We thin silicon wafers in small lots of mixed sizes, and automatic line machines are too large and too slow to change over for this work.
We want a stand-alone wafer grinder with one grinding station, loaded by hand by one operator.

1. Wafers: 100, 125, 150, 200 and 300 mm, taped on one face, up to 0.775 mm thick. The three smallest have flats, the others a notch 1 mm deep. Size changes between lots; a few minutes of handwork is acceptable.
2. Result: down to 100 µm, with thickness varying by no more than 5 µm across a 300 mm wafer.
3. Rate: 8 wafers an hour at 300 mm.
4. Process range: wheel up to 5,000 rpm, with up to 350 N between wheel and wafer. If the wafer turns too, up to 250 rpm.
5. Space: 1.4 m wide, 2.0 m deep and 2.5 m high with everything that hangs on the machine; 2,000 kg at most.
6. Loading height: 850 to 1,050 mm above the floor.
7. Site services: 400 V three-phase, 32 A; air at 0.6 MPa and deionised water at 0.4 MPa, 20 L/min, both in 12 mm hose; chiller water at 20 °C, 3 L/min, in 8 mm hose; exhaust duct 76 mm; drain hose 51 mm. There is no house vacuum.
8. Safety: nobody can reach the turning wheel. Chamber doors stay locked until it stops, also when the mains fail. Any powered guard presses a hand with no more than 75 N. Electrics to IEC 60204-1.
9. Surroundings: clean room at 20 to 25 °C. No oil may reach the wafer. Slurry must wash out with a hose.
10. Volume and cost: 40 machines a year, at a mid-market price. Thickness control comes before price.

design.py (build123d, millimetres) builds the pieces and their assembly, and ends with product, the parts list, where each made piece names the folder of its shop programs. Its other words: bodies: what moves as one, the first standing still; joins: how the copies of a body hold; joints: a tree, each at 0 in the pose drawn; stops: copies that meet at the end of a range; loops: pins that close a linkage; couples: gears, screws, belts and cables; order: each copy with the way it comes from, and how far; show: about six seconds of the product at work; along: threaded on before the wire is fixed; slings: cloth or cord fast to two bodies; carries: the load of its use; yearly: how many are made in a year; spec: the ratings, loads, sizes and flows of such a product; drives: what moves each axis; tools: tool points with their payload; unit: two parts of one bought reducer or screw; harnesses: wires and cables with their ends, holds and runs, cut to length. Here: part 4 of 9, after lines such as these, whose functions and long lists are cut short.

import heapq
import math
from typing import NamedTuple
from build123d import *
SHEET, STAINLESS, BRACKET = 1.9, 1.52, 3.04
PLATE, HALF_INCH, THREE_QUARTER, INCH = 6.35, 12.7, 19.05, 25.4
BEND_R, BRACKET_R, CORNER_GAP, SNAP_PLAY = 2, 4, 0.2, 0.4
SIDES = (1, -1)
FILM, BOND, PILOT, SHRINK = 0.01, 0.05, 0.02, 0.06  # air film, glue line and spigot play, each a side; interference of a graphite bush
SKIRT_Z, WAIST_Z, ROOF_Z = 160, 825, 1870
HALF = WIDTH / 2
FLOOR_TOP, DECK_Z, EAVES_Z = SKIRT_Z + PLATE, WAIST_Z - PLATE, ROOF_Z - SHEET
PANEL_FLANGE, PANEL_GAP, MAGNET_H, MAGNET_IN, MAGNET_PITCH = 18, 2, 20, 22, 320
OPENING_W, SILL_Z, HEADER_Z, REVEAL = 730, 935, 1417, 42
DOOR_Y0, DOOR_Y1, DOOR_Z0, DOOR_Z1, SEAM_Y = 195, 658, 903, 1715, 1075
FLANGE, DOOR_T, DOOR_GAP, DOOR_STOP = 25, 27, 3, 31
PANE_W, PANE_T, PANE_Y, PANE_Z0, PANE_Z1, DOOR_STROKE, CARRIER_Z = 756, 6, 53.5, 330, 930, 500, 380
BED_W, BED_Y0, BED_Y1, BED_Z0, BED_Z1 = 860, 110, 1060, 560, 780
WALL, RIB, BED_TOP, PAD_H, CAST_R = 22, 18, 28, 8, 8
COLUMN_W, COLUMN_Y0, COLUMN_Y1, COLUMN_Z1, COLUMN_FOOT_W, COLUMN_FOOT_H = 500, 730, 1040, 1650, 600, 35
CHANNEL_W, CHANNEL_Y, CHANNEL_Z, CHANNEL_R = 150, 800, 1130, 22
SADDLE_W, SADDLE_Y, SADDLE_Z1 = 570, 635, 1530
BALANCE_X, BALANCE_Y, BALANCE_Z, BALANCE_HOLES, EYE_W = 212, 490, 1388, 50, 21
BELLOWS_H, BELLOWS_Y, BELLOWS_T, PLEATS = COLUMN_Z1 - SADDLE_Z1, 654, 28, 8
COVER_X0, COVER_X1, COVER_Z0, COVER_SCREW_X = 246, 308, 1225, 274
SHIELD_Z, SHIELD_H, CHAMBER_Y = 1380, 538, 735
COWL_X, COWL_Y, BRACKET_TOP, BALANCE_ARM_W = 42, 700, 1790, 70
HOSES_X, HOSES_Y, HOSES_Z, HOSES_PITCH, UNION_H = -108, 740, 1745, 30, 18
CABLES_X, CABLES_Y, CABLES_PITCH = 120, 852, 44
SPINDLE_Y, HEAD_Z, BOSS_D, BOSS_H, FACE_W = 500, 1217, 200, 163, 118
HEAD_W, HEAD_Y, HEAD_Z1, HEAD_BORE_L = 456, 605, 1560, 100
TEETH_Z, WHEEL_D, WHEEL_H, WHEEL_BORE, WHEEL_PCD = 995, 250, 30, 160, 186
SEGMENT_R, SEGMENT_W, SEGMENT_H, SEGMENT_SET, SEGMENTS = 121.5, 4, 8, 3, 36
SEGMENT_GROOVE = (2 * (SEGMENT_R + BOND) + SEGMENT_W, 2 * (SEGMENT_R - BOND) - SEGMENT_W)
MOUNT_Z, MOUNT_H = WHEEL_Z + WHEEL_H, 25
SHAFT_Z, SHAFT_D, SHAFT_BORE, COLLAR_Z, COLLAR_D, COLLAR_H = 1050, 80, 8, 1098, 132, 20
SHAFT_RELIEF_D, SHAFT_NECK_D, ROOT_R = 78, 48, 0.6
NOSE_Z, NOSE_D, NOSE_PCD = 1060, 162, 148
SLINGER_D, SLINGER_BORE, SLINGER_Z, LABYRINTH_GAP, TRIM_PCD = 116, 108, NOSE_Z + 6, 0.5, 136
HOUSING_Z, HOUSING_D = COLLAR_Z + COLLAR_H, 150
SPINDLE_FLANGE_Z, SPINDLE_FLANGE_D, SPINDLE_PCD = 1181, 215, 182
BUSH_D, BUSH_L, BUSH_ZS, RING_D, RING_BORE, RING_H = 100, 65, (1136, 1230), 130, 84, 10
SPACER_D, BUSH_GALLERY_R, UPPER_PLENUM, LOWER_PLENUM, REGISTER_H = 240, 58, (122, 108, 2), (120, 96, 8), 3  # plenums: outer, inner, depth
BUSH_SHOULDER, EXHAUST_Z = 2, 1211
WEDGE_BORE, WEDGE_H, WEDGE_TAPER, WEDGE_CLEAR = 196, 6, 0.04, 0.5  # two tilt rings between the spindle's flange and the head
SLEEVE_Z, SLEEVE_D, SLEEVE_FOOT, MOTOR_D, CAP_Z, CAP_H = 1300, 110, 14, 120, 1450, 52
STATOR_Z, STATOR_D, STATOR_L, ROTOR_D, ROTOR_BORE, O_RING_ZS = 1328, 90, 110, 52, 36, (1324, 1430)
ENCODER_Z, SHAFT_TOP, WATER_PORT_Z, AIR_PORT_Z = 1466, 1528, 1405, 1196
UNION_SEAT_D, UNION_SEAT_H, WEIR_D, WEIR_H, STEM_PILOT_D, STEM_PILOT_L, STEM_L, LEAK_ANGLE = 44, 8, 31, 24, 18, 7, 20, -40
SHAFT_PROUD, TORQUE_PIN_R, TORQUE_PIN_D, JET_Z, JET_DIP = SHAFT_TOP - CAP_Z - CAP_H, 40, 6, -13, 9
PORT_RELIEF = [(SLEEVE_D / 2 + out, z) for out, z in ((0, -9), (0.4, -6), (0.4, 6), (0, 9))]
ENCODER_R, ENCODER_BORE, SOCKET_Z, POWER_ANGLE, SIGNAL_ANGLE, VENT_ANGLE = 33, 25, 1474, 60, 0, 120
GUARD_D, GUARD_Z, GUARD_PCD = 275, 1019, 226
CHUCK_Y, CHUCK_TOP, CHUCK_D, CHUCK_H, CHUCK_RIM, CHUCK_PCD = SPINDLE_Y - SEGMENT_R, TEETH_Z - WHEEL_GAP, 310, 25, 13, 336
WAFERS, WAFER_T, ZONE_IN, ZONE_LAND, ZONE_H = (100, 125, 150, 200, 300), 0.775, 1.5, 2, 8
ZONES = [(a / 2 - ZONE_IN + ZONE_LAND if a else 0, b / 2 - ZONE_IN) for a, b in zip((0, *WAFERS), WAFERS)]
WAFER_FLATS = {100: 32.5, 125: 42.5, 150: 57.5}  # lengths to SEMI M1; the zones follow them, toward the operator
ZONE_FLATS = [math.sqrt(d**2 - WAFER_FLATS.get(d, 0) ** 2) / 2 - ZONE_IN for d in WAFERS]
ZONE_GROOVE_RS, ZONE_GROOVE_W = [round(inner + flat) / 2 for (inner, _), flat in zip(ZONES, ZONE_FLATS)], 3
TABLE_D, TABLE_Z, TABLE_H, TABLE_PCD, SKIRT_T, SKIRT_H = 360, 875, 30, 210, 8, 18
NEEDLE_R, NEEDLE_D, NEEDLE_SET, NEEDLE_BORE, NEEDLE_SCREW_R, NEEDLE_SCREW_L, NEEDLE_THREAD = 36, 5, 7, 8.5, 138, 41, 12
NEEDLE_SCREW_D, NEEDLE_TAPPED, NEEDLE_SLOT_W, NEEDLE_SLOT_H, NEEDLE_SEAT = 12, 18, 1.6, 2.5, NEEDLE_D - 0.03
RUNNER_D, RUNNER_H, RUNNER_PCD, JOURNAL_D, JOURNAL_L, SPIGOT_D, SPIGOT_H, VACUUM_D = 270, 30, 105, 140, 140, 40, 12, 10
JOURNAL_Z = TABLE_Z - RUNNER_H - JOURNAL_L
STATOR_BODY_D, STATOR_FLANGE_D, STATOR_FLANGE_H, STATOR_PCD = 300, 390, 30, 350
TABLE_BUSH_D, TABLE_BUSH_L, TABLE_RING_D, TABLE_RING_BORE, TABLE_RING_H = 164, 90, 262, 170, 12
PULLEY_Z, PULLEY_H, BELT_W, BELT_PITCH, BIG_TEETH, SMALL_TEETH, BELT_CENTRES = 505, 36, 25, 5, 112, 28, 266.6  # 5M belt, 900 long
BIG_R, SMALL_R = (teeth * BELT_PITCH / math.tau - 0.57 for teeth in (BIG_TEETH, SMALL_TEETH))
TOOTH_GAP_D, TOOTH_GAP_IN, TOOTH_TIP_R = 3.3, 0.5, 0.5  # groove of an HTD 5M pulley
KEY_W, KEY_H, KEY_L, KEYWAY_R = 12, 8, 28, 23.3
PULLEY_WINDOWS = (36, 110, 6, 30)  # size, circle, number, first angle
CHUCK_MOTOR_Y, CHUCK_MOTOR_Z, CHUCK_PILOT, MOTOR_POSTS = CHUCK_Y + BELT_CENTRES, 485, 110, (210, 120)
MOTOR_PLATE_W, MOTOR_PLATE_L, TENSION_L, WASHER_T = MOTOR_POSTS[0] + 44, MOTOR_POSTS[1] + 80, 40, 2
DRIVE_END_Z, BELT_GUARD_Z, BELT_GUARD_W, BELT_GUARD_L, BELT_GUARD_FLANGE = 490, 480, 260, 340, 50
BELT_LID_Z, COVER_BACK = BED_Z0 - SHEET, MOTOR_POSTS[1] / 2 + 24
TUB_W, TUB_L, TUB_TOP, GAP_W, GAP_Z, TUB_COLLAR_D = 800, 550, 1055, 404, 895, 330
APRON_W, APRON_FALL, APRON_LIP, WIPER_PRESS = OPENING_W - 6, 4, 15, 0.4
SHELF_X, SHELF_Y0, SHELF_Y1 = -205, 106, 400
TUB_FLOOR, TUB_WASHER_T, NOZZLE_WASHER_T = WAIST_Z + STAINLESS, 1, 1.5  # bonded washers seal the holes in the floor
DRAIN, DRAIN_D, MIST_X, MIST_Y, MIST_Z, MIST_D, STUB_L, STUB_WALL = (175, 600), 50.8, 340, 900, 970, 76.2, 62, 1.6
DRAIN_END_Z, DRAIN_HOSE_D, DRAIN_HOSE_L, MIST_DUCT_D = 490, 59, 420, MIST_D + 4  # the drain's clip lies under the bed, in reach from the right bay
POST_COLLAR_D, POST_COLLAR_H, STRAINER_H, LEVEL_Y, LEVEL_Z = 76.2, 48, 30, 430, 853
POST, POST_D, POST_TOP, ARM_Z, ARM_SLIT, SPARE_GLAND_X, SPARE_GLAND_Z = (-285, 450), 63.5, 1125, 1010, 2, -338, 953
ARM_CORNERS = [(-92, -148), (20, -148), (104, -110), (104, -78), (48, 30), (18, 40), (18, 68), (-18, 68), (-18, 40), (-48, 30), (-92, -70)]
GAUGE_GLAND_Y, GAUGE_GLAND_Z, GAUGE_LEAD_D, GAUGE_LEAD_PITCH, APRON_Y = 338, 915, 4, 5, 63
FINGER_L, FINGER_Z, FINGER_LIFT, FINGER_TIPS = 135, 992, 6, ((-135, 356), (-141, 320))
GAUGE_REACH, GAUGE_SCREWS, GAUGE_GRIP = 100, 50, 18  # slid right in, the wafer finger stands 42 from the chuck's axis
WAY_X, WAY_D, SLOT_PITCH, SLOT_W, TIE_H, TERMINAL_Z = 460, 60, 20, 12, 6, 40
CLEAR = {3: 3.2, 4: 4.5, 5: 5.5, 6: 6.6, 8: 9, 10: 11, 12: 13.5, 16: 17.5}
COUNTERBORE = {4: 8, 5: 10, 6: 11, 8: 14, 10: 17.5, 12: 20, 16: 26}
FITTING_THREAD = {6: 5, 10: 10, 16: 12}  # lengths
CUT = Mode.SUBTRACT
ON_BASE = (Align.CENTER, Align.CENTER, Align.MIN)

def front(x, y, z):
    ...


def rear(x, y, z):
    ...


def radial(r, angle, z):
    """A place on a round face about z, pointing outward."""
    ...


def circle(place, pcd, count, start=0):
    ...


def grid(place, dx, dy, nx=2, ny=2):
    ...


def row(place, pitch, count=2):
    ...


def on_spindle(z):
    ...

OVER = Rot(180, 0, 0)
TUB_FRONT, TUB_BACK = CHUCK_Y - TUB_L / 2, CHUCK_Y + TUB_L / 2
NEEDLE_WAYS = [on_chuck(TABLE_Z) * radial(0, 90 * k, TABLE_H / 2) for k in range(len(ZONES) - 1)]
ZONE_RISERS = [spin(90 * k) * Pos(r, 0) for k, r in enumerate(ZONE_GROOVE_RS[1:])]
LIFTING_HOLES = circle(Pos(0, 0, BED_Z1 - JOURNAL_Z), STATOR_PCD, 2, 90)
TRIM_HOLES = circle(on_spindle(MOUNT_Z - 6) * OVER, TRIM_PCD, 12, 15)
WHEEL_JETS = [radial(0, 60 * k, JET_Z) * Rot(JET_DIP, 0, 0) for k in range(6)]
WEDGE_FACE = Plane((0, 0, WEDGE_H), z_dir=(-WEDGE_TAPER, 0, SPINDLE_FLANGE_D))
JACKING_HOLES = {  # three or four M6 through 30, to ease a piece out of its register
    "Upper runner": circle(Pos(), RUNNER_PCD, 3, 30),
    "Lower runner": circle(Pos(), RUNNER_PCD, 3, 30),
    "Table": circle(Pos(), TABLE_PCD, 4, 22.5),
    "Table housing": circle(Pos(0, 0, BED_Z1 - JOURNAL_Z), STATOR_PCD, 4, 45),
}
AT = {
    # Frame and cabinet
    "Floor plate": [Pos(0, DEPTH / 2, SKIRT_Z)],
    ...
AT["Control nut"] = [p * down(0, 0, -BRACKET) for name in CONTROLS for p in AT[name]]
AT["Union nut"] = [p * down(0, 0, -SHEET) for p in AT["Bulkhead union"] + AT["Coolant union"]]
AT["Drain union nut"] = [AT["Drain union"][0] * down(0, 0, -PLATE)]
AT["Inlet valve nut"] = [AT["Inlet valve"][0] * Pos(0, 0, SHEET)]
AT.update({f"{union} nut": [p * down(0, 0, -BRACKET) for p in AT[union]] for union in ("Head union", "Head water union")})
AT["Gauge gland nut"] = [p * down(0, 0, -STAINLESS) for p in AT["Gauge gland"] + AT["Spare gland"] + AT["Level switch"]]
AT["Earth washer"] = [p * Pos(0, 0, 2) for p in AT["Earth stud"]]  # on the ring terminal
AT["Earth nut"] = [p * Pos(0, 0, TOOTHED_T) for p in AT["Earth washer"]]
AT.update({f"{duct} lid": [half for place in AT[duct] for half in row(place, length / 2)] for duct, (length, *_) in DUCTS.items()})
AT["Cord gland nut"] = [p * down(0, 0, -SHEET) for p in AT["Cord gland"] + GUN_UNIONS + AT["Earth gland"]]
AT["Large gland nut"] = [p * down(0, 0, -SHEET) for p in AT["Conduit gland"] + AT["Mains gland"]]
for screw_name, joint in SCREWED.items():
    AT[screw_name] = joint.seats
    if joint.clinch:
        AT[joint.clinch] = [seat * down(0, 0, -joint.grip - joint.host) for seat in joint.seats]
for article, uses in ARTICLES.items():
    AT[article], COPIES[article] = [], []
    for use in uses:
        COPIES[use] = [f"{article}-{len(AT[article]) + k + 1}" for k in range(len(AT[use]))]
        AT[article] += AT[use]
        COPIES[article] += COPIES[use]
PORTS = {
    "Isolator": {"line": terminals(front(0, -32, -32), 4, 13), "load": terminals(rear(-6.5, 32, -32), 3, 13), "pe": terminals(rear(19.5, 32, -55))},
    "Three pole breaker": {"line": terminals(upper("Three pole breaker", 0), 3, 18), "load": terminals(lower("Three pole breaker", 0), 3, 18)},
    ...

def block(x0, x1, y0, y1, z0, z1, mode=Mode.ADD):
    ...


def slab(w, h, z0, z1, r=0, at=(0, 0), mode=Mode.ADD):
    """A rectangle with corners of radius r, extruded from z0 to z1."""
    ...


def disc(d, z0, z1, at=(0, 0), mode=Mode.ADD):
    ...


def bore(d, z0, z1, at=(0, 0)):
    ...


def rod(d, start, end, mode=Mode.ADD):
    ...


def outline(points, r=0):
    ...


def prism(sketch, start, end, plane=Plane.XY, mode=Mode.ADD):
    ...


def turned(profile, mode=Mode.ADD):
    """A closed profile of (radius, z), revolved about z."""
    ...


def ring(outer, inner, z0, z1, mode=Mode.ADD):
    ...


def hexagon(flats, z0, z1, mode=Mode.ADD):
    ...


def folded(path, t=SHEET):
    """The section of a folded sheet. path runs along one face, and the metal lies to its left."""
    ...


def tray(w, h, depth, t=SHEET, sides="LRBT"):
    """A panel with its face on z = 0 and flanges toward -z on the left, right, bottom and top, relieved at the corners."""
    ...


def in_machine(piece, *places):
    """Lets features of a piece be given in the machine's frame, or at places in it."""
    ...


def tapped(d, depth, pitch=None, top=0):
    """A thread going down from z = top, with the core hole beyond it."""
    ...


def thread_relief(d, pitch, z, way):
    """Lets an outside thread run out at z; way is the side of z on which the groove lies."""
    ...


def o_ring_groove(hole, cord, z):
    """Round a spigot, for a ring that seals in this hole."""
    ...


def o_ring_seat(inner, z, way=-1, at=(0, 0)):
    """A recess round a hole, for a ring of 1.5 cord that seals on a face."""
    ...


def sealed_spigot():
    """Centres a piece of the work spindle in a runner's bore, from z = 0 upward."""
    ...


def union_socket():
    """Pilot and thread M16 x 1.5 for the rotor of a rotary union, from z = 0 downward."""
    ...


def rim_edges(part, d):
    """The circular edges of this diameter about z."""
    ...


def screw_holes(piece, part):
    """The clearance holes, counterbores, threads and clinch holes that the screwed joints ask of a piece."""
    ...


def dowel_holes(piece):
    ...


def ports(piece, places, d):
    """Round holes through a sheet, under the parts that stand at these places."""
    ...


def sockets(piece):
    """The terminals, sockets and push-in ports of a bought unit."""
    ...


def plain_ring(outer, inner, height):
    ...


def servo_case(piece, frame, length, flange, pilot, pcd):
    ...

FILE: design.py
def make_way_bellows():
    zigzag = [(-BELLOWS_T / 2 + (k + 1) % 2 * (BELLOWS_T - 4), 2 + k * (BELLOWS_H - 4) / PLEATS / 2) for k in range(2 * PLEATS + 1)]
    with BuildPart() as p:
        prism(outline(zigzag + [(y + 3, z) for y, z in reversed(zigzag)]), 2 - SADDLE_W / 2, SADDLE_W / 2 - 2, Plane.YZ)
        for z in (0, BELLOWS_H - 2):
            slab(SADDLE_W - 4, BELLOWS_T, z, z + 2)  # end frames
    return p.part


def way_cover(piece, left):
    with BuildPart() as p:
        prism(folded([(COVER_X0 - COVER_X1, 0), (0, 0), (0, 66)], STAINLESS), 0, SADDLE_Z1 - COVER_Z0)
        if left:
            mirror(about=Plane.YZ, mode=Mode.REPLACE)
        screw_holes(piece, p)
    return p.part


def make_right_way_cover():
    return way_cover("Right way cover", False)


def make_left_way_cover():
    return way_cover("Left way cover", True)


def make_way_shield():
    reach = SADDLE_Y + 7 - CHAMBER_Y
    with BuildPart() as p:
        prism(folded([(-17, reach), (0, reach), (0, -STAINLESS), (30, -STAINLESS)], STAINLESS), -SHIELD_H / 2, SHIELD_H / 2)
        screw_holes("Way shield", p)
    return p.part


def arm_notches(z0):
    """Room for the two balance arms, in the machine's frame."""
    for s in SIDES:
        block(s * (BALANCE_X - BALANCE_ARM_W / 2 - 1), s * (BALANCE_X + BALANCE_ARM_W / 2 + 3), BALANCE_Y, COLUMN_Y1, z0, COLUMN_Z1 + INCH + 1, CUT)


def make_way_hood():
    """Roofs rails, screw and feed housing, and holds the upper bellows"""
    face = BELLOWS_Y - BELLOWS_T / 2 - 4
    with BuildPart() as sheet:
        prism(folded([(CHANNEL_Y + 3, COLUMN_Z1 + STAINLESS), (face, COLUMN_Z1 + STAINLESS), (face, COLUMN_Z1 - 25)], STAINLESS), -COVER_X1, COVER_X1, Plane.YZ)
        arm_notches(COLUMN_Z1 - 5)
        for x0, x1, y in ((-COWL_X, COWL_X, COWL_Y + 3), (-BALANCE_X, 0, HOSES_Y - 0.5), *((s * BALANCE_X, s * COVER_X1, COLUMN_Y0) for s in SIDES)):
            block(x0, x1, y, COLUMN_Y1, COLUMN_Z1, COLUMN_Z1 + STAINLESS, CUT)  # for motor, hose bracket and chamber walls
    with BuildPart() as p:
        with in_machine("Way hood"):
            add(sheet.part)
        screw_holes("Way hood", p)
    return p.part


def top_wall(piece, plan, window):
    """Parts the wet chamber from the dry rear, between column and roof. A bracket shuts its window from x to x"""
    with BuildPart() as sheet:
        prism(folded(plan, STAINLESS), COLUMN_Z1 + 2, EAVES_Z - 2)
        arm_notches(COLUMN_Z1)
        block(*window, CHAMBER_Y, COLUMN_Y1, COLUMN_Z1, HOSES_Z + 20, CUT)
    with BuildPart() as p:
        with in_machine(piece):
            add(sheet.part)
        ports(piece, AT["Wall grommet"][1:], 25)
        screw_holes(piece, p)
    return p.part


def make_motor_wall():
    plan = [(COWL_X, CABLES_Y), (COWL_X, COWL_Y), (-COWL_X, COWL_Y), (-COWL_X, HOSES_Y), (0.5 - COLUMN_W / 2, HOSES_Y)]
    return top_wall("Motor wall", plan, (HOSES_X - 2 * HOSES_PITCH, 0))


def make_cable_wall():
    side, face, back = CABLES_X + CABLES_PITCH + 3, HOSES_Y - STAINLESS, CABLES_Y
    plan = [(COWL_X + 2, back), (side, back), (side, face), (COLUMN_W / 2 - 0.5, face)]
    return top_wall("Cable wall", plan, (CABLES_X - CABLES_PITCH + 8, CABLES_X + CABLES_PITCH - 8))


# ---------------------------------------------------------------- head and wheel spindle

def head_casting(stock=0):
    """Spindle boss on a ribbed plate that is dowelled and bolted flat on the saddle."""
    face, back, top = HEAD_Y - SPINDLE_Y, SADDLE_Y - SPINDLE_Y, HEAD_Z1 - HEAD_Z
    with BuildPart() as p:
        with BuildSketch(Plane.XY.offset(-stock)) as plan:
            Circle(BOSS_D / 2 + 4)
            Rectangle(BOSS_D + 8, back, align=(Align.CENTER, Align.MIN))
            Rectangle(FACE_W, BOSS_D + 2 * stock)
            with Locations((0, -BOSS_D - stock)):
                Rectangle(FACE_W, BOSS_D, mode=CUT)
            with Locations((0, (face + back) / 2)):
                Rectangle(HEAD_W, back - face)
            fillet([corner for corner in plan.vertices() if corner.Y == face and abs(corner.X) < BOSS_D], CAST_R)
        extrude(amount=BOSS_H + stock)
        block(-HEAD_W / 2, HEAD_W / 2, face, back + stock, -stock, top + stock)
        for s in SIDES:
            block(s * (2 * BALANCE_X - HEAD_W / 2), s * HEAD_W / 2, face - stock, back, -stock, top + stock)  # seats of studs and screws
        for x in (-66 - RIB, 66):
            prism(outline([(-60, BOSS_H), (face, BOSS_H), (face, top - 15)]), x, x + RIB, Plane.YZ)
        bore(HOUSING_D - 2 * stock, -stock, HEAD_BORE_L - stock)
        bore(MOTOR_D + 6, 0, BOSS_H)
    return p.part


def make_head_bracket():
    casting = head_casting()
    with BuildPart() as p:
        add(casting)
        with Locations(*(place for k, place in enumerate(grid(front(0, -BOSS_D / 2, BOSS_H / 2), 48, 58, 3, 3)) if k != 4)):
            tapped(8, 12)  # accessory face
        with in_machine("Head bracket", *row(Pos(0, (HEAD_Y + SADDLE_Y) / 2, HEAD_Z1), 240)):
            tapped(12, 24)  # for eye bolts
        with in_machine("Head bracket", *AT["Balance stud"]):
            bore(16, 0, HEAD_Y - SADDLE_Y)  # M16
        dowel_holes("Head bracket")
        screw_holes("Head bracket", p)
    return p.part

def make_spindle_housing():
    """Air enters at the flange and reaches both bushes and both thrust rings through two galleries.

    The bushes are shrunk in against a land and the ring is bonded in, all with stock on them.
    Both bores are then ground and lapped in line, and the ring flush with the end face.
    """
    flange, seat, step, top, port, exhaust = (z - HOUSING_Z for z in (SPINDLE_FLANGE_Z, HEAD_Z - 2 * WEDGE_H, HEAD_Z - WEDGE_CLEAR, SLEEVE_Z, AIR_PORT_Z, EXHAUST_Z))
    floor = RING_H + BOND
    with BuildPart() as p:
        turned([(RING_D / 2, 0), (NOSE_D / 2, 0), (NOSE_D / 2, flange), (SPINDLE_FLANGE_D / 2, flange), (SPINDLE_FLANGE_D / 2, seat), (WEDGE_BORE / 2 - 0.25, seat), (WEDGE_BORE / 2 - 0.25, step),
                (HOUSING_D / 2 - PILOT, step), (HOUSING_D / 2 - PILOT, top - 2), (HOUSING_D / 2 - 1, top), (BUSH_D / 2, top), (BUSH_D / 2, floor), (RING_D / 2, floor)])
        ring(BUSH_D, BUSH_D - 2 * BUSH_SHOULDER, BUSH_ZS[0] + BUSH_L - HOUSING_Z, BUSH_ZS[1] - HOUSING_Z)
        for z in BUSH_ZS:
            middle = z + BUSH_L / 2 - HOUSING_Z
            ring(BUSH_D + 3, BUSH_D - 1, middle - 22, middle + 22, CUT)
            ring(BUSH_D + 15, BUSH_D - 1, middle - 3, middle + 3, CUT)
        ring(*UPPER_PLENUM[:2], floor, RING_H + UPPER_PLENUM[2], CUT)
        bore(5, 0, middle + 5, (-BUSH_GALLERY_R, 0))
        bore(4, 0, port + 4, (-NOSE_PCD / 2, 0))
        with Locations(radial(SPINDLE_FLANGE_D / 2, 180, port)):
            tapped(10, 10, 1)
            bore(4.5, 0, BUSH_GALLERY_R - SPINDLE_FLANGE_D / 2)
        with Locations(radial(0, 0, RING_H + 5.5), radial(0, 0, exhaust)):
            bore(5, 0, SPINDLE_FLANGE_D / 2)  # exhaust
        bore(4, 0, exhaust, (NOSE_PCD / 2, 0))  # joins the upper exhaust to the lower
        dowel_holes("Spindle housing")
        screw_holes("Spindle housing", p)
    return p.part


def make_tilt_ring():
    """One of a pair of wedges. Turned with a pin, they tilt the spindle any way by up to 0.37 mrad, and it still bears all round; 2 degrees give 1 micron at the wafer's edge."""
    with BuildPart() as p:
        ring(SPINDLE_FLANGE_D, WEDGE_BORE, 0, WEDGE_H + 1)
        split(bisect_by=WEDGE_FACE, keep=Keep.BOTTOM)
        with Locations(radial(0, 0, WEDGE_H / 2), radial(0, 180, WEDGE_H / 2)):
            bore(3, 0, SPINDLE_FLANGE_D / 2)
    return p.part


def make_spindle_air_bush():
    return plain_ring(BUSH_D + SHRINK, SHAFT_D, BUSH_L)


def make_spindle_thrust_ring():
    return plain_ring(RING_D - BOND, RING_BORE, RING_H)


def make_thrust_spacer():
    """Lapped to the thickness of the shaft's collar and two films; its rim carries the wheel guard."""
    with BuildPart() as p:
        ring(SPACER_D, COLLAR_D + 2, 0, COLLAR_H)
        chamfer(rim_edges(p, SPACER_D), 0.5)
        with Locations((-NOSE_PCD / 2, 0)):
            bore(4, 0, COLLAR_H)
            o_ring_seat(6, 0, 1)
            o_ring_seat(6, COLLAR_H)
        with Locations(radial(0, 0, COLLAR_H / 2)):
            bore(5, 0, SPACER_D / 2)  # exhaust
        with in_machine("Thrust spacer", *AT["Leak fitting"]):
            tapped(6, FITTING_THREAD[6] + 2)
            bore(4, 0, -COLLAR_H)
        dowel_holes("Thrust spacer")
        screw_holes("Thrust spacer", p)
    return p.part


def make_nose_cap():
    """Two dowels centre it on the housing. Its thrust ring is bonded in, then ground and lapped flush with the end face."""
    height = COLLAR_Z - NOSE_Z
    floor = height - RING_H
    with BuildPart() as p:
        ring(NOSE_D, SHAFT_D + 0.4, 0, height)  # the gap round the shaft is the air seal
        bore(RING_D, floor - BOND, height)
        chamfer(rim_edges(p, NOSE_D), 0.5)
        ring(SLINGER_D + 2 * LABYRINTH_GAP, SLINGER_BORE - 2 * LABYRINTH_GAP, 0, SLINGER_Z + LABYRINTH_GAP - NOSE_Z, CUT)
        ring(*LOWER_PLENUM[:2], floor - LOWER_PLENUM[2], floor, CUT)
        bore(4, floor - 8, height, (-NOSE_PCD / 2, 0))
        with in_machine("Nose cap", *AT["Gallery plug"]):
            bore(5, 0, -11)  # M5 plug
            bore(4.2, 0, -25)
        dowel_holes("Nose cap")
        screw_holes("Nose cap", p)
    return p.part


def make_spindle_shaft():
    """Journal, thrust collar and rotor seat in one; wheel water runs down its bore."""
    steps = [(SHAFT_D - 2 * FILM, COLLAR_Z + FILM), (COLLAR_D, HOUSING_Z - FILM), (SHAFT_D - 2 * FILM, SLEEVE_Z), (SHAFT_NECK_D, STATOR_Z),
             (ROTOR_BORE, STATOR_Z + STATOR_L - 3), (35, STATOR_Z + STATOR_L + 14), (30, ENCODER_Z), (ENCODER_BORE, SHAFT_TOP)]
    top = SHAFT_TOP - SHAFT_Z
    with BuildPart() as p:
        for (d, z1), z0 in zip(steps, (SHAFT_Z, *(z for _, z in steps))):
            disc(d, z0 - SHAFT_Z, z1 - SHAFT_Z)
        chamfer([ShapeList(rim_edges(p, d)).sort_by(Axis.Z)[end] for d, end in ((SHAFT_D, 0), (SHAFT_D, -1), (35, -1), (ENCODER_BORE, -1))], 1)
        thread_relief(35, 1.5, STATOR_Z + STATOR_L - SHAFT_Z, -1)
        for z, way in ((COLLAR_Z + FILM, -1), (HOUSING_Z - FILM, 1)):
            ring(SHAFT_D + 1, SHAFT_RELIEF_D, z - SHAFT_Z, z + 3 * way - SHAFT_Z, CUT)  # grinding reliefs
        roots = [ShapeList(rim_edges(p, d)).sort_by(Axis.Z)[0] for d in (SHAFT_NECK_D, ROTOR_BORE, 30, ENCODER_BORE)]
        fillet([*rim_edges(p, SHAFT_RELIEF_D), *rim_edges(p, 35 - 1.5 * 1.5), *roots], ROOT_R)
        bore(SHAFT_BORE, 0, top)
        with Locations((0, 0, top)):
            union_socket()
        screw_holes("Spindle shaft", p)
    return p.part


def make_wheel_flange():
    """Its spigot centres the wheel; six jets slant down from the hub, under the wheel's body, onto the segments. The slinger on its back runs in a groove of the nose cap."""
    with BuildPart() as p:
        turned([(0, -22), (18, -22), (18, -6), (WHEEL_BORE / 2 - 1, -6), (WHEEL_BORE / 2 - PILOT, -5), (WHEEL_BORE / 2 - PILOT, 0), (WHEEL_D / 2, 0), (WHEEL_D / 2, 14),
                (WHEEL_D / 2 - 25, MOUNT_H), (SHAFT_D / 2, MOUNT_H), (SHAFT_D / 2, SHAFT_Z - MOUNT_Z), (0, SHAFT_Z - MOUNT_Z)])
        ring(SLINGER_D, SLINGER_BORE, MOUNT_H, SLINGER_Z - MOUNT_Z)
        bore(10, -16, MOUNT_H)
        o_ring_seat(12, SHAFT_Z - MOUNT_Z)
        with Locations(*WHEEL_JETS):
            bore(3.5, 0, 20)
        with in_machine("Wheel flange", *TRIM_HOLES):
            tapped(5, 10)  # for the screws that balance a new wheel
        screw_holes("Wheel flange", p)
    return p.part


def make_wheel_body():
    with BuildPart() as p:
        turned([(WHEEL_BORE / 2, WHEEL_H), (WHEEL_BORE / 2, 14), (WHEEL_D / 2 - 19, 14), (WHEEL_D / 2 - 9, 0), (WHEEL_D / 2, 0), (WHEEL_D / 2, WHEEL_H)])
        ring(*SEGMENT_GROOVE, 0, SEGMENT_SET, CUT)
        screw_holes("Wheel body", p)
    return p.part


def make_diamond_segment():
    with BuildPart() as p:
        with BuildSketch():
            with Locations((-SEGMENT_R, 0)):
                Circle(SEGMENT_R + SEGMENT_W / 2)
                Circle(SEGMENT_R - SEGMENT_W / 2, mode=CUT)
            Rectangle(2 * SEGMENT_W, 17, mode=Mode.INTERSECT)
        extrude(amount=SEGMENT_H)
    return p.part


def make_motor_sleeve():
    """Holds the stator in line with the bearing; cooling water runs round it between two O-rings."""
    top = CAP_Z + REGISTER_H - SLEEVE_Z
    with BuildPart() as p:
        disc(BUSH_D - 2 * PILOT, -REGISTER_H, 0)
        disc(HOUSING_D - 1, 0, SLEEVE_FOOT)
        disc(SLEEVE_D - 0.1, 0, top)
        chamfer(p.edges().sort_by(Axis.Z)[-1], 0.5)
        bore(STATOR_D - 3, -REGISTER_H, STATOR_Z - SLEEVE_Z)
        bore(STATOR_D + BOND, STATOR_Z - SLEEVE_Z, top)
        ring(SLEEVE_D, SLEEVE_D - 9, O_RING_ZS[0] + 8 - SLEEVE_Z, O_RING_ZS[1] - 8 - SLEEVE_Z, CUT)
        for z in O_RING_ZS:
            o_ring_groove(SLEEVE_D, 2, z - SLEEVE_Z)
        screw_holes("Motor sleeve", p)
    return p.part


def make_cooling_jacket():
    with BuildPart() as port_relief:
        turned([(0, -9), *PORT_RELIEF, (0, 9)])
    with BuildPart() as p:
        ring(MOTOR_D, SLEEVE_D, 0, CAP_Z - SLEEVE_Z - SLEEVE_FOOT)
        turned([(0, 0), (SLEEVE_D / 2 + 1, 0), (SLEEVE_D / 2, 3), (0, 3)], CUT)  # lead-in for the O-rings
        with in_machine("Cooling jacket", on_spindle(WATER_PORT_Z)):
            add(port_relief.part, mode=CUT)  # keeps the ports' edges off the O-rings
        ports("Cooling jacket", AT["Spindle elbow"][:2], 10)  # M10 x 1
    return p.part


def make_spindle_stator():
    with BuildPart() as p:
        ring(STATOR_D, ROTOR_D + 2, 0, STATOR_L)
        ring(STATOR_D - 5, ROTOR_D + 6, -20, STATOR_L + 20)  # end windings
    return p.part


def make_encoder_head():
    with BuildPart() as p:
        slab(26, 14, -24, 0)
        screw_holes("Encoder head", p)
    return p.part


def make_motor_cap():
    """Its spigot centres the water union. The neck round the shaft stands above the union's drain and overflow, so that no leak reaches the motor."""
    with BuildPart() as p:
        disc(MOTOR_D, 0, CAP_H)
        chamfer(p.edges().filter_by(GeomType.CIRCLE), 1)
        bore(SLEEVE_D, 0, REGISTER_H)
        bore(STATOR_D, 0, CAP_H - 12)
        disc(UNION_SEAT_D - 2 * PILOT, CAP_H, CAP_H + UNION_SEAT_H)
        disc(WEIR_D, CAP_H, CAP_H + WEIR_H)
        bore(ENCODER_BORE + 1, 0, CAP_H + WEIR_H)
        with in_machine("Motor cap", *AT["Power socket"], *AT["Signal socket"]):
            bore(16, 0, -20)  # M16 x 1.5 for the two sockets
        with Locations(radial(MOTOR_D / 2, VENT_ANGLE, SOCKET_Z - CAP_Z)):
            bore(5, 0, -20)  # lets out the air of the upper bush, which would else press the shaft down
        screw_holes("Motor cap", p)
    return p.part


def angled_socket(piece, size):
    with BuildPart() as p:
        disc(16, -8, 3)
        slab(size, size, 3, 3 + size, 4)
        sockets(piece)
    return p.part


def union_stem(shoulder):
    """Pilot with O-ring groove and thread of a union's rotor, from its shoulder downward."""
    disc(STEM_PILOT_D - PILOT, shoulder + 1 - STEM_PILOT_L, shoulder)
    disc(16, shoulder - STEM_L, shoulder)
    o_ring_groove(STEM_PILOT_D, 1.5, shoulder - 3)


def make_wheel_union():
    """Only its flat seal face touches the rotor. What weeps past gathers in the chamber and leaves by the drain."""
    with BuildPart() as p:
        disc(74, 0, 6)
        disc(52, 6, 68)
        hexagon(22, 68, 78)
        sockets("Wheel union")
        bore(UNION_SEAT_D, 0, SHAFT_PROUD + 13)
        bore(21, 0, 50)
        bore(SHAFT_BORE, 50, 78)
        with Locations(PORTS["Wheel union"]["drain"].place):
            bore(4, -6, 2)
        with Locations(radial(0, 180, WEIR_H - 5)):
            bore(8, 0, 26)  # overflow
        screw_holes("Wheel union", p)
    return p.part


def make_wheel_union_rotor():
    """Tightened by its hexagon before the union's body goes on. The slinger hangs over the neck of the motor cap."""
    with BuildPart() as p:
        union_stem(SHAFT_PROUD)
        disc(WEIR_D + 8, SHAFT_PROUD, SHAFT_PROUD + 2)
        ring(WEIR_D + 8, WEIR_D + 4, SHAFT_PROUD - 5, SHAFT_PROUD)
        hexagon(22, SHAFT_PROUD, SHAFT_PROUD + 10)
        disc(20, SHAFT_PROUD, 50)
        bore(SHAFT_BORE, 0, 50)
    return p.part


def make_chuck_union():
    """Rides on its rotor's bearing; a pin that stands loosely in its arm keeps it from turning."""
    with BuildPart() as p:
        disc(46, 20, 88)
        hexagon(22, 88, 98)
        slab(TORQUE_PIN_R + 20, 20, 20, 26, 5, (TORQUE_PIN_R / 2, 0))
        bore(TORQUE_PIN_D + 3, 20, 26, (TORQUE_PIN_R, 0))
        bore(20.1, 20, 70)
        bore(32.1, 29.95, 50.05)
        bore(SHAFT_BORE, 70, 98)
    return p.part


def make_chuck_union_rotor():
    """Its hexagon reaches out of the belt guard for a spanner."""
    shoulder = BELT_GUARD_Z - DRIVE_END_Z
    with BuildPart() as p:
        union_stem(shoulder)
        hexagon(22, shoulder, 18)
        disc(20, 18, 70)
        disc(32, 30, 50)  # bearing
        bore(SHAFT_BORE, shoulder - STEM_L, 70)
    return p.part


def make_elbow():
    with BuildPart() as p:
        disc(10, -5, 0)
        hexagon(13, 0, 5)
        slab(14, 14, 5, 19, 3)
        rod(13, (0, 0, 12), (0, 24, 12))
        bore(5, -5, 14)
        rod(6, (0, 0, 12), (0, 24, 12), CUT)
    return p.part


def make_guard_lid():
    """The guard is in two halves."""
    with BuildPart() as p:
        ring(GUARD_D, NOSE_D + 1, 0, STAINLESS)
        split(bisect_by=Plane.YZ)
        ports("Guard lid", AT["Leak fitting"], 15)
        screw_holes("Guard lid", p)
    return p.part


def make_guard_band():
    with BuildPart() as p:
        ring(GUARD_D, GUARD_D - 2 * STAINLESS, 0, HOUSING_Z - GUARD_Z)
        split(bisect_by=Plane.YZ)
    return p.part


# ---------------------------------------------------------------- chuck and work spindle

def jacking_holes(piece):
    with Locations(*JACKING_HOLES[piece]):
        bore(6, 0, RUNNER_H)


def make_table_housing():
    """Stator of the air bearing: one port feeds the bush and, through a gallery, both thrust rings.

    The bush is shrunk in on a shoulder and the rings are bonded in, all with stock on them; bore and faces are then ground and lapped to the journal.
    """
    seat, floor, gallery = BED_Z1 - JOURNAL_Z, TABLE_RING_H + FILM + BOND, (TABLE_RING_D + TABLE_RING_BORE) / 4
    r, top = STATOR_BODY_D / 2, JOURNAL_L - 0.5
    with BuildPart() as p:
        turned([(TABLE_RING_D / 2, 0.5), (r - 2, 0.5), (r - 2, seat - 24), (r - PILOT, seat - 20), (r - PILOT, seat), (STATOR_FLANGE_D / 2, seat),
                (STATOR_FLANGE_D / 2, seat + STATOR_FLANGE_H), (r, seat + STATOR_FLANGE_H), (r, top), (TABLE_RING_D / 2, top),
                (TABLE_RING_D / 2, JOURNAL_L - floor), (TABLE_BUSH_D / 2, JOURNAL_L - floor), (TABLE_BUSH_D / 2, floor), (TABLE_RING_D / 2, floor)])
        ring(TABLE_BUSH_D, TABLE_BUSH_D - 2 * BUSH_SHOULDER, floor, (JOURNAL_L - TABLE_BUSH_L) / 2)
        ring(TABLE_BUSH_D + 4, TABLE_BUSH_D - 1, JOURNAL_L / 2 - 32, JOURNAL_L / 2 + 32, CUT)
        for z in (floor, JOURNAL_L - floor - 2):
            ring(2 * gallery + 20, 2 * gallery - 20, z, z + 2, CUT)
        bore(8, 0, JOURNAL_L, (gallery, 0))
        with Locations(radial(STATOR_FLANGE_D / 2, 0, seat + STATOR_FLANGE_H / 2)):
            tapped(10, 10, 1)
            bore(6, 0, -STATOR_FLANGE_D / 2)
        with Locations(radial(0, 180, floor + 8), radial(0, 180, JOURNAL_L - floor - 8)):
            bore(6, 0, r)  # exhaust
        with Locations(*LIFTING_HOLES):
            bore(12, 0, STATOR_FLANGE_H)  # M12 for eye bolts
        jacking_holes("Table housing")
        screw_holes("Table housing", p)
    return p.part


def make_table_air_bush():
    return plain_ring(TABLE_BUSH_D + SHRINK, JOURNAL_D, TABLE_BUSH_L)


def make_table_thrust_ring():
    return plain_ring(TABLE_RING_D - BOND, TABLE_RING_BORE, TABLE_RING_H)


def make_table_journal():
    spigot = sealed_spigot()
    with BuildPart() as p:
        disc(JOURNAL_D - 2 * FILM, 0, JOURNAL_L)
        chamfer(p.edges().filter_by(GeomType.CIRCLE), 1)
        with Locations(OVER, Pos(0, 0, JOURNAL_L)):
            add(spigot)
        fillet(ShapeList(rim_edges(p, SPIGOT_D)).filter_by_position(Axis.Z, -ROOT_R, JOURNAL_L + ROOT_R), ROOT_R)
        bore(VACUUM_D, -SPIGOT_H, JOURNAL_L + SPIGOT_H)
        screw_holes("Table journal", p)
    return p.part


def runner(piece):
    with BuildPart() as p:
        ring(RUNNER_D, SPIGOT_D, 0, RUNNER_H)
        chamfer(p.edges().filter_by(GeomType.CIRCLE), 1)
        jacking_holes(piece)
        screw_holes(piece, p)
    return p.part


def make_upper_runner():
    return runner("Upper runner")


def make_lower_runner():
    return runner("Lower runner")


def key_form(mode=Mode.ADD):
    """Parallel key DIN 6885 A."""
    with BuildPart() as key:
        with BuildSketch():
            SlotOverall(KEY_L, KEY_W, rotation=90)
        extrude(amount=KEY_H)
    add(key.part, mode=mode)


def make_chuck_key():
    with BuildPart() as p:
        key_form()
    return p.part


def make_drive_shaft():
    top, seat, spigot = JOURNAL_Z - RUNNER_H - DRIVE_END_Z, PULLEY_Z - DRIVE_END_Z, sealed_spigot()
    with BuildPart() as p:
        disc(35, 0, seat + 3)  # M35 x 1.5
        chamfer(p.edges().sort_by(Axis.Z)[0], 1)
        thread_relief(35, 1.5, seat, 1)
        disc(SPIGOT_D - 2 * PILOT, seat + 3, top)
        disc(52, seat + PULLEY_H, top)
        disc(86, top - 14, top)
        add(Pos(0, 0, top) * spigot)
        bore(VACUUM_D, 0, top + SPIGOT_H)
        with Locations(OVER):
            union_socket()
        with in_machine("Drive shaft", *AT["Chuck key"]):
            key_form(CUT)
        screw_holes("Drive shaft", p)
    return p.part


def make_table():
    """Support plate with a drip skirt. Each of four radial bores feeds one zone past its needle."""
    spigot = sealed_spigot()
    with BuildPart() as needle_bore:
        turned([(0, NEEDLE_R - 1 - 0.3 * NEEDLE_BORE), (NEEDLE_BORE / 2, NEEDLE_R - 1), (NEEDLE_BORE / 2, TABLE_D / 2), (0, TABLE_D / 2)])
    with BuildPart() as p:
        disc(TABLE_D, 0, TABLE_H)
        ring(TABLE_D, TABLE_D - 2 * SKIRT_T, -SKIRT_H, 0)
        add(OVER * spigot)
        bore(VACUUM_D, -SPIGOT_H, TABLE_H)
        o_ring_seat(12, TABLE_H)
        with in_machine("Table", *NEEDLE_WAYS):
            bore(4, 0, NEEDLE_R)
            add(needle_bore.part, mode=CUT)
            bore(NEEDLE_SCREW_D, TABLE_D / 2 - NEEDLE_TAPPED, TABLE_D / 2)  # M12 x 1.5: its core lets the O-ring pass
        with Locations(*ZONE_RISERS):
            bore(4, TABLE_H / 2, TABLE_H)
            o_ring_seat(6, TABLE_H)
        jacking_holes("Table")
        screw_holes("Table", p)
    return p.part


def make_zone_needle():
    """Screwed in, its point shuts the zone off. It stands open."""
    length = NEEDLE_SCREW_R + NEEDLE_SET - NEEDLE_R
    with BuildPart() as p:
        turned([(0, 0), (1, 0), (NEEDLE_D / 2, 1.5), (NEEDLE_D / 2, length - 1), (NEEDLE_D / 2 - 0.4, length), (0, length)])
    return p.part


def make_needle_screw():
    """The needle is pressed into its nose; a screwdriver turns it from the table's rim."""
    shank, crest, shoulder = NEEDLE_BORE / 2 - 0.1, NEEDLE_SCREW_D / 2, NEEDLE_SCREW_L - NEEDLE_THREAD
    with BuildPart() as p:
        turned([(0, 0), (shank - 0.5, 0), (shank, 1), (shank, shoulder), (crest, shoulder + 2), (crest, NEEDLE_SCREW_L - 1), (crest - 1, NEEDLE_SCREW_L), (0, NEEDLE_SCREW_L)])
        o_ring_groove(NEEDLE_BORE, 1.5, 12)
        bore(NEEDLE_SEAT, 0, NEEDLE_SET + 1)
        slab(NEEDLE_SLOT_W, NEEDLE_SCREW_D, NEEDLE_SCREW_L - NEEDLE_SLOT_H, NEEDLE_SCREW_L, mode=CUT)
    return p.part


def zone_plan(wafer, play=0.0):
    (inner, outer), flat = ZONES[WAFERS.index(wafer)], ZONE_FLATS[WAFERS.index(wafer)]
    with BuildSketch() as sketch:
        Circle(outer - play)
        if inner:
            Circle(inner + play, mode=CUT)
        if wafer in WAFER_FLATS:
            with Locations((0, play - flat)):
                Rectangle(wafer, wafer, align=(Align.CENTER, Align.MAX), mode=CUT)
    return sketch.sketch


def make_chuck_body():
    """Wafer chuck for 300 mm: dense alumina with a pocket and a vacuum groove for each zone."""
    floor = CHUCK_H - ZONE_H
    with BuildPart() as p:
        disc(TABLE_D, 0, CHUCK_RIM)
        disc(CHUCK_D, 0, CHUCK_H)
        for wafer, r in zip(WAFERS, ZONE_GROOVE_RS):
            prism(zone_plan(wafer), floor, CHUCK_H, mode=CUT)
            ring(2 * r + ZONE_GROOVE_W, 2 * r - ZONE_GROOVE_W if wafer > WAFERS[0] else 0, floor - 2, floor, CUT)
        bore(VACUUM_D, 0, floor)
        with Locations(*ZONE_RISERS):
            bore(4, 0, floor)
        screw_holes("Chuck body", p)
    return p.part


def make_porous_zone(wafer):
    with BuildPart() as p:
        prism(zone_plan(wafer, BOND), 0, ZONE_H)
    return p.part


def make_wafer():
    r = WAFERS[-1] / 2
    with BuildPart() as p:
        disc(2 * r, 0, WAFER_T)
        prism(outline([(0, 1 - r), (-2, -1 - r), (2, -1 - r)]), 0, WAFER_T, mode=CUT)
    return p.part


def pulley_teeth(r, teeth, z0, z1):
    with BuildSketch() as sketch:
        Circle(r)
        with PolarLocations(r - TOOTH_GAP_IN, teeth):
            Circle(TOOTH_GAP_D / 2, mode=CUT)
        fillet([tip for tip in sketch.vertices() if math.hypot(tip.X, tip.Y) > r - 0.01], TOOTH_TIP_R)
    prism(sketch.sketch, z0, z1)


def make_chuck_pulley():
    with BuildPart() as p:
        pulley_teeth(BIG_R, BIG_TEETH, 0, PULLEY_H)
        bore(SPIGOT_D, 0, PULLEY_H)
        block(0, KEYWAY_R, -KEY_W / 2, KEY_W / 2, 0, PULLEY_H, CUT)
        with Locations(*circle(Pos(), *PULLEY_WINDOWS[1:])):
            bore(PULLEY_WINDOWS[0], 0, PULLEY_H)
    return p.part


def make_motor_pulley():
    with BuildPart() as p:
        pulley_teeth(SMALL_R, SMALL_TEETH, 4, PULLEY_H - 4)
        for z in (0, PULLEY_H - 4):
            disc(2 * SMALL_R + 8, z, z + 4)
        bore(19, 0, PULLEY_H)
    return p.part


def make_chuck_belt():
    lean = math.asin((BIG_R - SMALL_R) / BELT_CENTRES)
    with BuildPart() as p:
        for back, mode in ((1.8, Mode.ADD), (0, CUT)):
            big, small = BIG_R + back, SMALL_R + back
            a, b = (big * math.cos(lean), big * math.sin(lean)), (small * math.cos(lean), BELT_CENTRES + small * math.sin(lean))
            with BuildSketch():
                with BuildLine():
                    Line(a, b)
                    ThreePointArc(b, (0, BELT_CENTRES + small), (-b[0], b[1]))
                    Line((-b[0], b[1]), (-a[0], a[1]))
                    ThreePointArc((-a[0], a[1]), (0, -big), a)
                make_face()
            extrude(amount=BELT_W, dir=(0, 0, 1), mode=mode)
    return p.part


def make_motor_plate():
    """Two screws in its rear edge bear on the shanks of its bolts and draw the belt tight."""
    with BuildPart() as p:
        with BuildSketch():
            RectangleRounded(MOTOR_PLATE_W, MOTOR_PLATE_L, 10)  # overlaps the belt guard
            Circle(CHUCK_PILOT / 2, mode=CUT)  # pilot of a 130 frame servo
            with GridLocations(*MOTOR_POSTS, 2, 2):
                SlotOverall(21, CLEAR[10], rotation=90, mode=CUT)
        extrude(amount=HALF_INCH)
        with in_machine("Motor plate", *AT["Tension screw"]):
            bore(6, 0, -TENSION_L)  # M6
        screw_holes("Motor plate", p)
    return p.part


def make_motor_spacer():
    return plain_ring(INCH, CLEAR[10], BELT_LID_Z - CHUCK_MOTOR_Z - HALF_INCH)


def make_chuck_motor():
    return servo_case("Chuck motor", 130, 165, 12, CHUCK_PILOT, 145)


def make_chuck_motor_shaft():
    with BuildPart() as p:
        disc(19, -58, 40)
    return p.part


def make_belt_guard():
    """Covers the large pulley and lets the rotary union's rotor through."""
    rise, side = BELT_LID_Z - BELT_GUARD_Z - BRACKET, BELT_GUARD_W / 2
    with BuildPart() as p:
        prism(folded([(-side - BELT_GUARD_FLANGE, rise), (-side, rise), (-side, 0), (side, 0), (side, rise), (side + BELT_GUARD_FLANGE, rise)], BRACKET), -BELT_GUARD_L / 2, BELT_GUARD_L / 2, Plane.XZ)
        bore(30, 0, BRACKET)
        screw_holes("Belt guard", p)
    return p.part


def make_belt_guard_end():
    height = round(BELT_LID_Z - BELT_GUARD_Z) - 1
    with BuildPart() as p:
        slab(BELT_GUARD_W, height, 0, BRACKET, BRACKET_R + BRACKET, (0, height / 2))
    return p.part


def make_belt_guard_lid():
    """Shuts the belt off from the open cells of the bed. Its hole passes over the large pulley."""
    with BuildPart() as p:
        with BuildSketch() as blank:
            Rectangle(BELT_GUARD_W + 2 * BELT_GUARD_FLANGE, BELT_GUARD_L)
            Rectangle(BELT_GUARD_W, round(BELT_CENTRES + COVER_BACK), align=(Align.CENTER, Align.MIN))
            fillet(blank.vertices(), BRACKET_R)
            Circle(round(BIG_R) + 12, mode=CUT)
        extrude(amount=SHEET)
        screw_holes("Belt guard lid", p)
    return p.part


def make_pulley_cover():
    """Closes the belt in between motor plate and bed. It draws off backward for tensioning."""
    side, first = BELT_GUARD_W / 2 - BRACKET, BELT_GUARD_L / 2 - 24 - BELT_CENTRES
    with BuildPart() as p:
        prism(folded([(side, first), (side, COVER_BACK), (-side, COVER_BACK), (-side, first)], BRACKET), 0, 58)
        screw_holes("Pulley cover", p)
    return p.part


# ---------------------------------------------------------------- chamber

def make_tub():
    """Floor and sides of the splash pan. Front and back are welded on with continuous seams."""
    with BuildPart() as p:
        tray(TUB_W, TUB_L - 2 * STAINLESS, TUB_TOP - WAIST_Z, STAINLESS, "LR")
        bore(TUB_COLLAR_D + 0.2, -STAINLESS, 0)
        ports("Tub", AT["Drain stub"], DRAIN_D + 0.2)
        ports("Tub", AT["Post collar"], POST_COLLAR_D + 0.2)
        ports("Tub", AT["Nozzle stem"] + AT["Gauge gland"] + AT["Level switch"], 16.5)
        screw_holes("Tub", p)
    return p.part


def pan_end(w, h):
    """A plate that covers the end of a folded channel, bends and all."""
    with BuildSketch() as sketch:
        Rectangle(w, h, align=(Align.CENTER, Align.MIN))
        fillet(sketch.vertices().group_by(Axis.Y)[0], BEND_R + STAINLESS)
    prism(sketch.sketch, 0, STAINLESS)


def make_tub_front():
    with BuildPart() as p:
        pan_end(TUB_W, TUB_TOP - WAIST_Z)
        slab(GAP_W, 2 * (TUB_TOP - GAP_Z), 0, STAINLESS, 2, (0, TUB_TOP - WAIST_Z), CUT)  # loading gap
        ports("Tub front", AT["Spare gland"], 16.5)
    return p.part


def make_tub_back():
    with BuildPart() as p:
        pan_end(TUB_W, TUB_TOP - WAIST_Z)
        ports("Tub back", AT["Mist stub"][:1], MIST_D + 0.2)
    return p.part


def make_drain_strainer():
    """A slotted standpipe: if sludge or tape covers its slots, the water runs in at the top, which is lower than the tub's collars"""
    with BuildPart() as p:
        ring(DRAIN_D - 2 * STUB_WALL - 0.4, DRAIN_D - 2 * STUB_WALL - 2.4, -15, STRAINER_H)
        ring(DRAIN_D + 12, DRAIN_D - 2 * STUB_WALL - 2.4, 0, 1)
        with PolarLocations(DRAIN_D / 2, 10):
            slab(10, 9, 1, STRAINER_H - 5, mode=CUT)
    return p.part


def make_level_switch():
    """Shuts the inlet valve before the water reaches the tub's collars"""
    with BuildPart() as p:
        add(gland(16, 22, 20))
        turned([(0, -19), (6, -13), (6, -11), (0, -11)])  # prism
    return p.part


def make_tub_collar():
    return plain_ring(TUB_COLLAR_D, TUB_COLLAR_D - 2 * STAINLESS, TABLE_Z - 4 - WAIST_Z)


def make_post_collar():
    return plain_ring(POST_COLLAR_D, POST_COLLAR_D - 2 * STUB_WALL, POST_COLLAR_H)


def make_door_apron():
    """A gutter over the door's slot in the deck: it takes what the wiper strips off the pane, and falls to the tub's loading gap"""
    reach = APRON_Y + STAINLESS - TUB_FRONT
    with BuildPart() as p:
        prism(folded([(0, -14), (0, 0), (reach, APRON_FALL), (reach, APRON_LIP)], STAINLESS), -APRON_W / 2, APRON_W / 2, Plane.YZ)
    return p.part


def make_apron_cheek():
    """Shuts an end of the gutter"""
    with BuildPart() as p:
        block(APRON_Y - TUB_FRONT, 0, -4, SILL_Z - 3 - GAP_Z, -STAINLESS / 2, STAINLESS / 2)
    return p.part


def make_door_wiper():
    """Sits on the apron's edge; its lip lies on the pane over the whole stroke"""
    tip = PANE_Y + PANE_T / 2 - WIPER_PRESS - APRON_Y
    with BuildPart() as p:
        prism(outline([(-1.5, -7), (3, -7), (3, 1.5), (0.5, 2.5), (tip, 11), (tip, 8.5), (-1.5, 1)]), -APRON_W / 2, APRON_W / 2, Plane.YZ)
        block(-APRON_W / 2, APRON_W / 2, 0, STAINLESS, -7, 0, CUT)
    return p.part


def make_gauge_gland():
    with BuildPart() as p:
        add(gland(16, 22, 20))
        with GridLocations(GAUGE_LEAD_PITCH, GAUGE_LEAD_PITCH, 2, 2):
            bore(GAUGE_LEAD_D, -11, 20)
    return p.part


def make_drain_stub():
    return plain_ring(DRAIN_D, DRAIN_D - 2 * STUB_WALL, TUB_FLOOR - DRAIN_END_Z)


def make_drain_hose():
    """Leaves through the floor plate for the site's drain"""
    return plain_ring(DRAIN_HOSE_D, DRAIN_D, DRAIN_HOSE_L)


def make_mist_stub():
    return plain_ring(MIST_D, MIST_D - 2 * STUB_WALL, STUB_L)


def make_mist_duct():
    start = (0, TUB_BACK + 25 - MIST_Y, 0)
    with BuildPart() as p:
        with BuildLine() as path:
            FilletPolyline(start, (0, 0, 0), (0, 0, ROOF_Z - 6 - MIST_Z), radius=120)
        with BuildSketch(Plane(start, z_dir=(0, 1, 0))):
            Circle(MIST_DUCT_D / 2)
            Circle(MIST_D / 2, mode=CUT)
        sweep(path=path.wire())
    return p.part


def hose_clip(d):
    with BuildPart() as p:
        ring(d + 1.6, d, 0, 12)
        block(-10, 10, d / 2 + 0.2, d / 2 + 9, 0, 12)
    return p.part

def chamber_wall(piece, left):
    reach = HALF - FLANGE - 4.5 - COLUMN_W / 2
    with BuildPart() as p:
        prism(folded([(0, 40), (0, 0), (reach, 0), (reach, DOOR_Y1 + 6 - CHAMBER_Y)], STAINLESS), 0, EAVES_Z - 4 - WAIST_Z)
        if left:
            mirror(about=Plane.YZ, mode=Mode.REPLACE)
            ports(piece, AT["Wall grommet"], 25)
            with in_machine(piece, front(-WAY_X, CHAMBER_Y, EAVES_Z)):
                slab(WAY_D + 4, 2 * (PANEL_FLANGE + WAY_D + 2), -PLATE, PLATE, 2, mode=CUT)  # for the roof duct
        else:
            ports(piece, [rear(MIST_X, CHAMBER_Y, MIST_Z)], MIST_D + 10)
        screw_holes(piece, p)
    return p.part


def make_right_chamber_wall():
    return chamber_wall("Right chamber wall", False)


def make_left_chamber_wall():
    return chamber_wall("Left chamber wall", True)


def make_gauge_post():
    """Stands on the bed, clear of deck and tub."""
    top = POST_TOP - BED_Z1
    with BuildPart() as p:
        turned([(0, -32), (10.5, -32), (12, -30.5), (12, 0), (POST_D / 2, 0), (POST_D / 2, top - 1.5), (POST_D / 2 - 1.5, top), (0, top)])
        thread_relief(24, 3, 0, -1)
        rod(10, (-POST_D / 2, 0, 110), (POST_D / 2, 0, 110), CUT)  # for a tommy bar
        tapped(16, 20, top=top)
    return p.part


def make_post_seal():
    with BuildPart() as p:
        turned([(POST_D / 2 + r, z) for r, z in ((-0.8, 5), (3, 5), (11, -0.8), (12, 0.8), (4, 8), (4, 14), (-0.8, 14))])  # stretched on the post, its lip pressed on the collar
    return p.part


def make_drip_cap():
    with BuildPart() as p:
        turned([(0, -16), (6.5, -16), (8, -14.5), (8, 0), (54, 0), (54, 4), (26, 14), (4, 36), (0, 36)])
        thread_relief(16, 2, 0, -1)
    return p.part


def gauge_slot(width):
    """Its ends stop the screws of the wafer head."""
    with BuildSketch() as sketch, Locations((FINGER_TIPS[0][0] - FINGER_L - GAUGE_SCREWS + GAUGE_REACH / 2 - POST[0], FINGER_TIPS[0][1] - POST[1])):
        SlotCenterToCenter(GAUGE_SCREWS + GAUGE_REACH + 5 - CLEAR[5], width)
    return sketch.sketch


def make_gauge_arm():
    """Stays clamped on the post, with the rim head fixed. The wafer head stands for wafers of 300, and slides in along a slot for those down to 100."""
    with BuildPart() as p:
        prism(outline(ARM_CORNERS, 6), 0, INCH)
        bore(POST_D + 2 * PILOT, 0, INCH)
        block(-ARM_SLIT / 2, ARM_SLIT / 2, 0, 70, 0, INCH, CUT)
        prism(gauge_slot(CLEAR[5]), 0, INCH, mode=CUT)
        prism(gauge_slot(COUNTERBORE[5]), GAUGE_GRIP, INCH, mode=CUT)
        screw_holes("Gauge arm", p)
    return p.part


def make_gauge_head():
    with BuildPart() as p:
        block(-95, 10, -15, 15, -22, ARM_Z - FINGER_Z)
        fillet(p.edges().filter_by(Axis.X), 3)
        block(-8, 10, -4.1, 4.1, -9, 9, CUT)
        rod(4.1, (0, -10, 0), (0, 10, 0), CUT)
        sockets("Gauge head")
        screw_holes("Gauge head", p)
    return p.part


def make_gauge_finger():
    tip = CHUCK_TOP + WAFER_T - FINGER_Z
    with BuildPart() as p:
        block(-6, 30, -4, 4, -5, 5)
        rod(4, (0, -10, 0), (0, 10, 0))
        rod(7, (30, 0, 0), (FINGER_L, 0, 0))
        disc(10, -8, 8, (FINGER_L, 0))
        disc(3, tip + 4, 0, (FINGER_L, 0))
        with Locations((FINGER_L, 0, tip)):
            Cone(0.3, 1.5, 4, align=ON_BASE)
    return p.part


def make_gauge_shelf():
    reach = SHELF_X + TUB_W / 2
    with BuildPart() as p:
        prism(folded([(reach, -20), (reach, 0), (-BRACKET, 0), (-BRACKET, -32)], BRACKET), 0, SHELF_Y1 - SHELF_Y0, Plane.XZ)
        screw_holes("Gauge shelf", p)
    return p.part
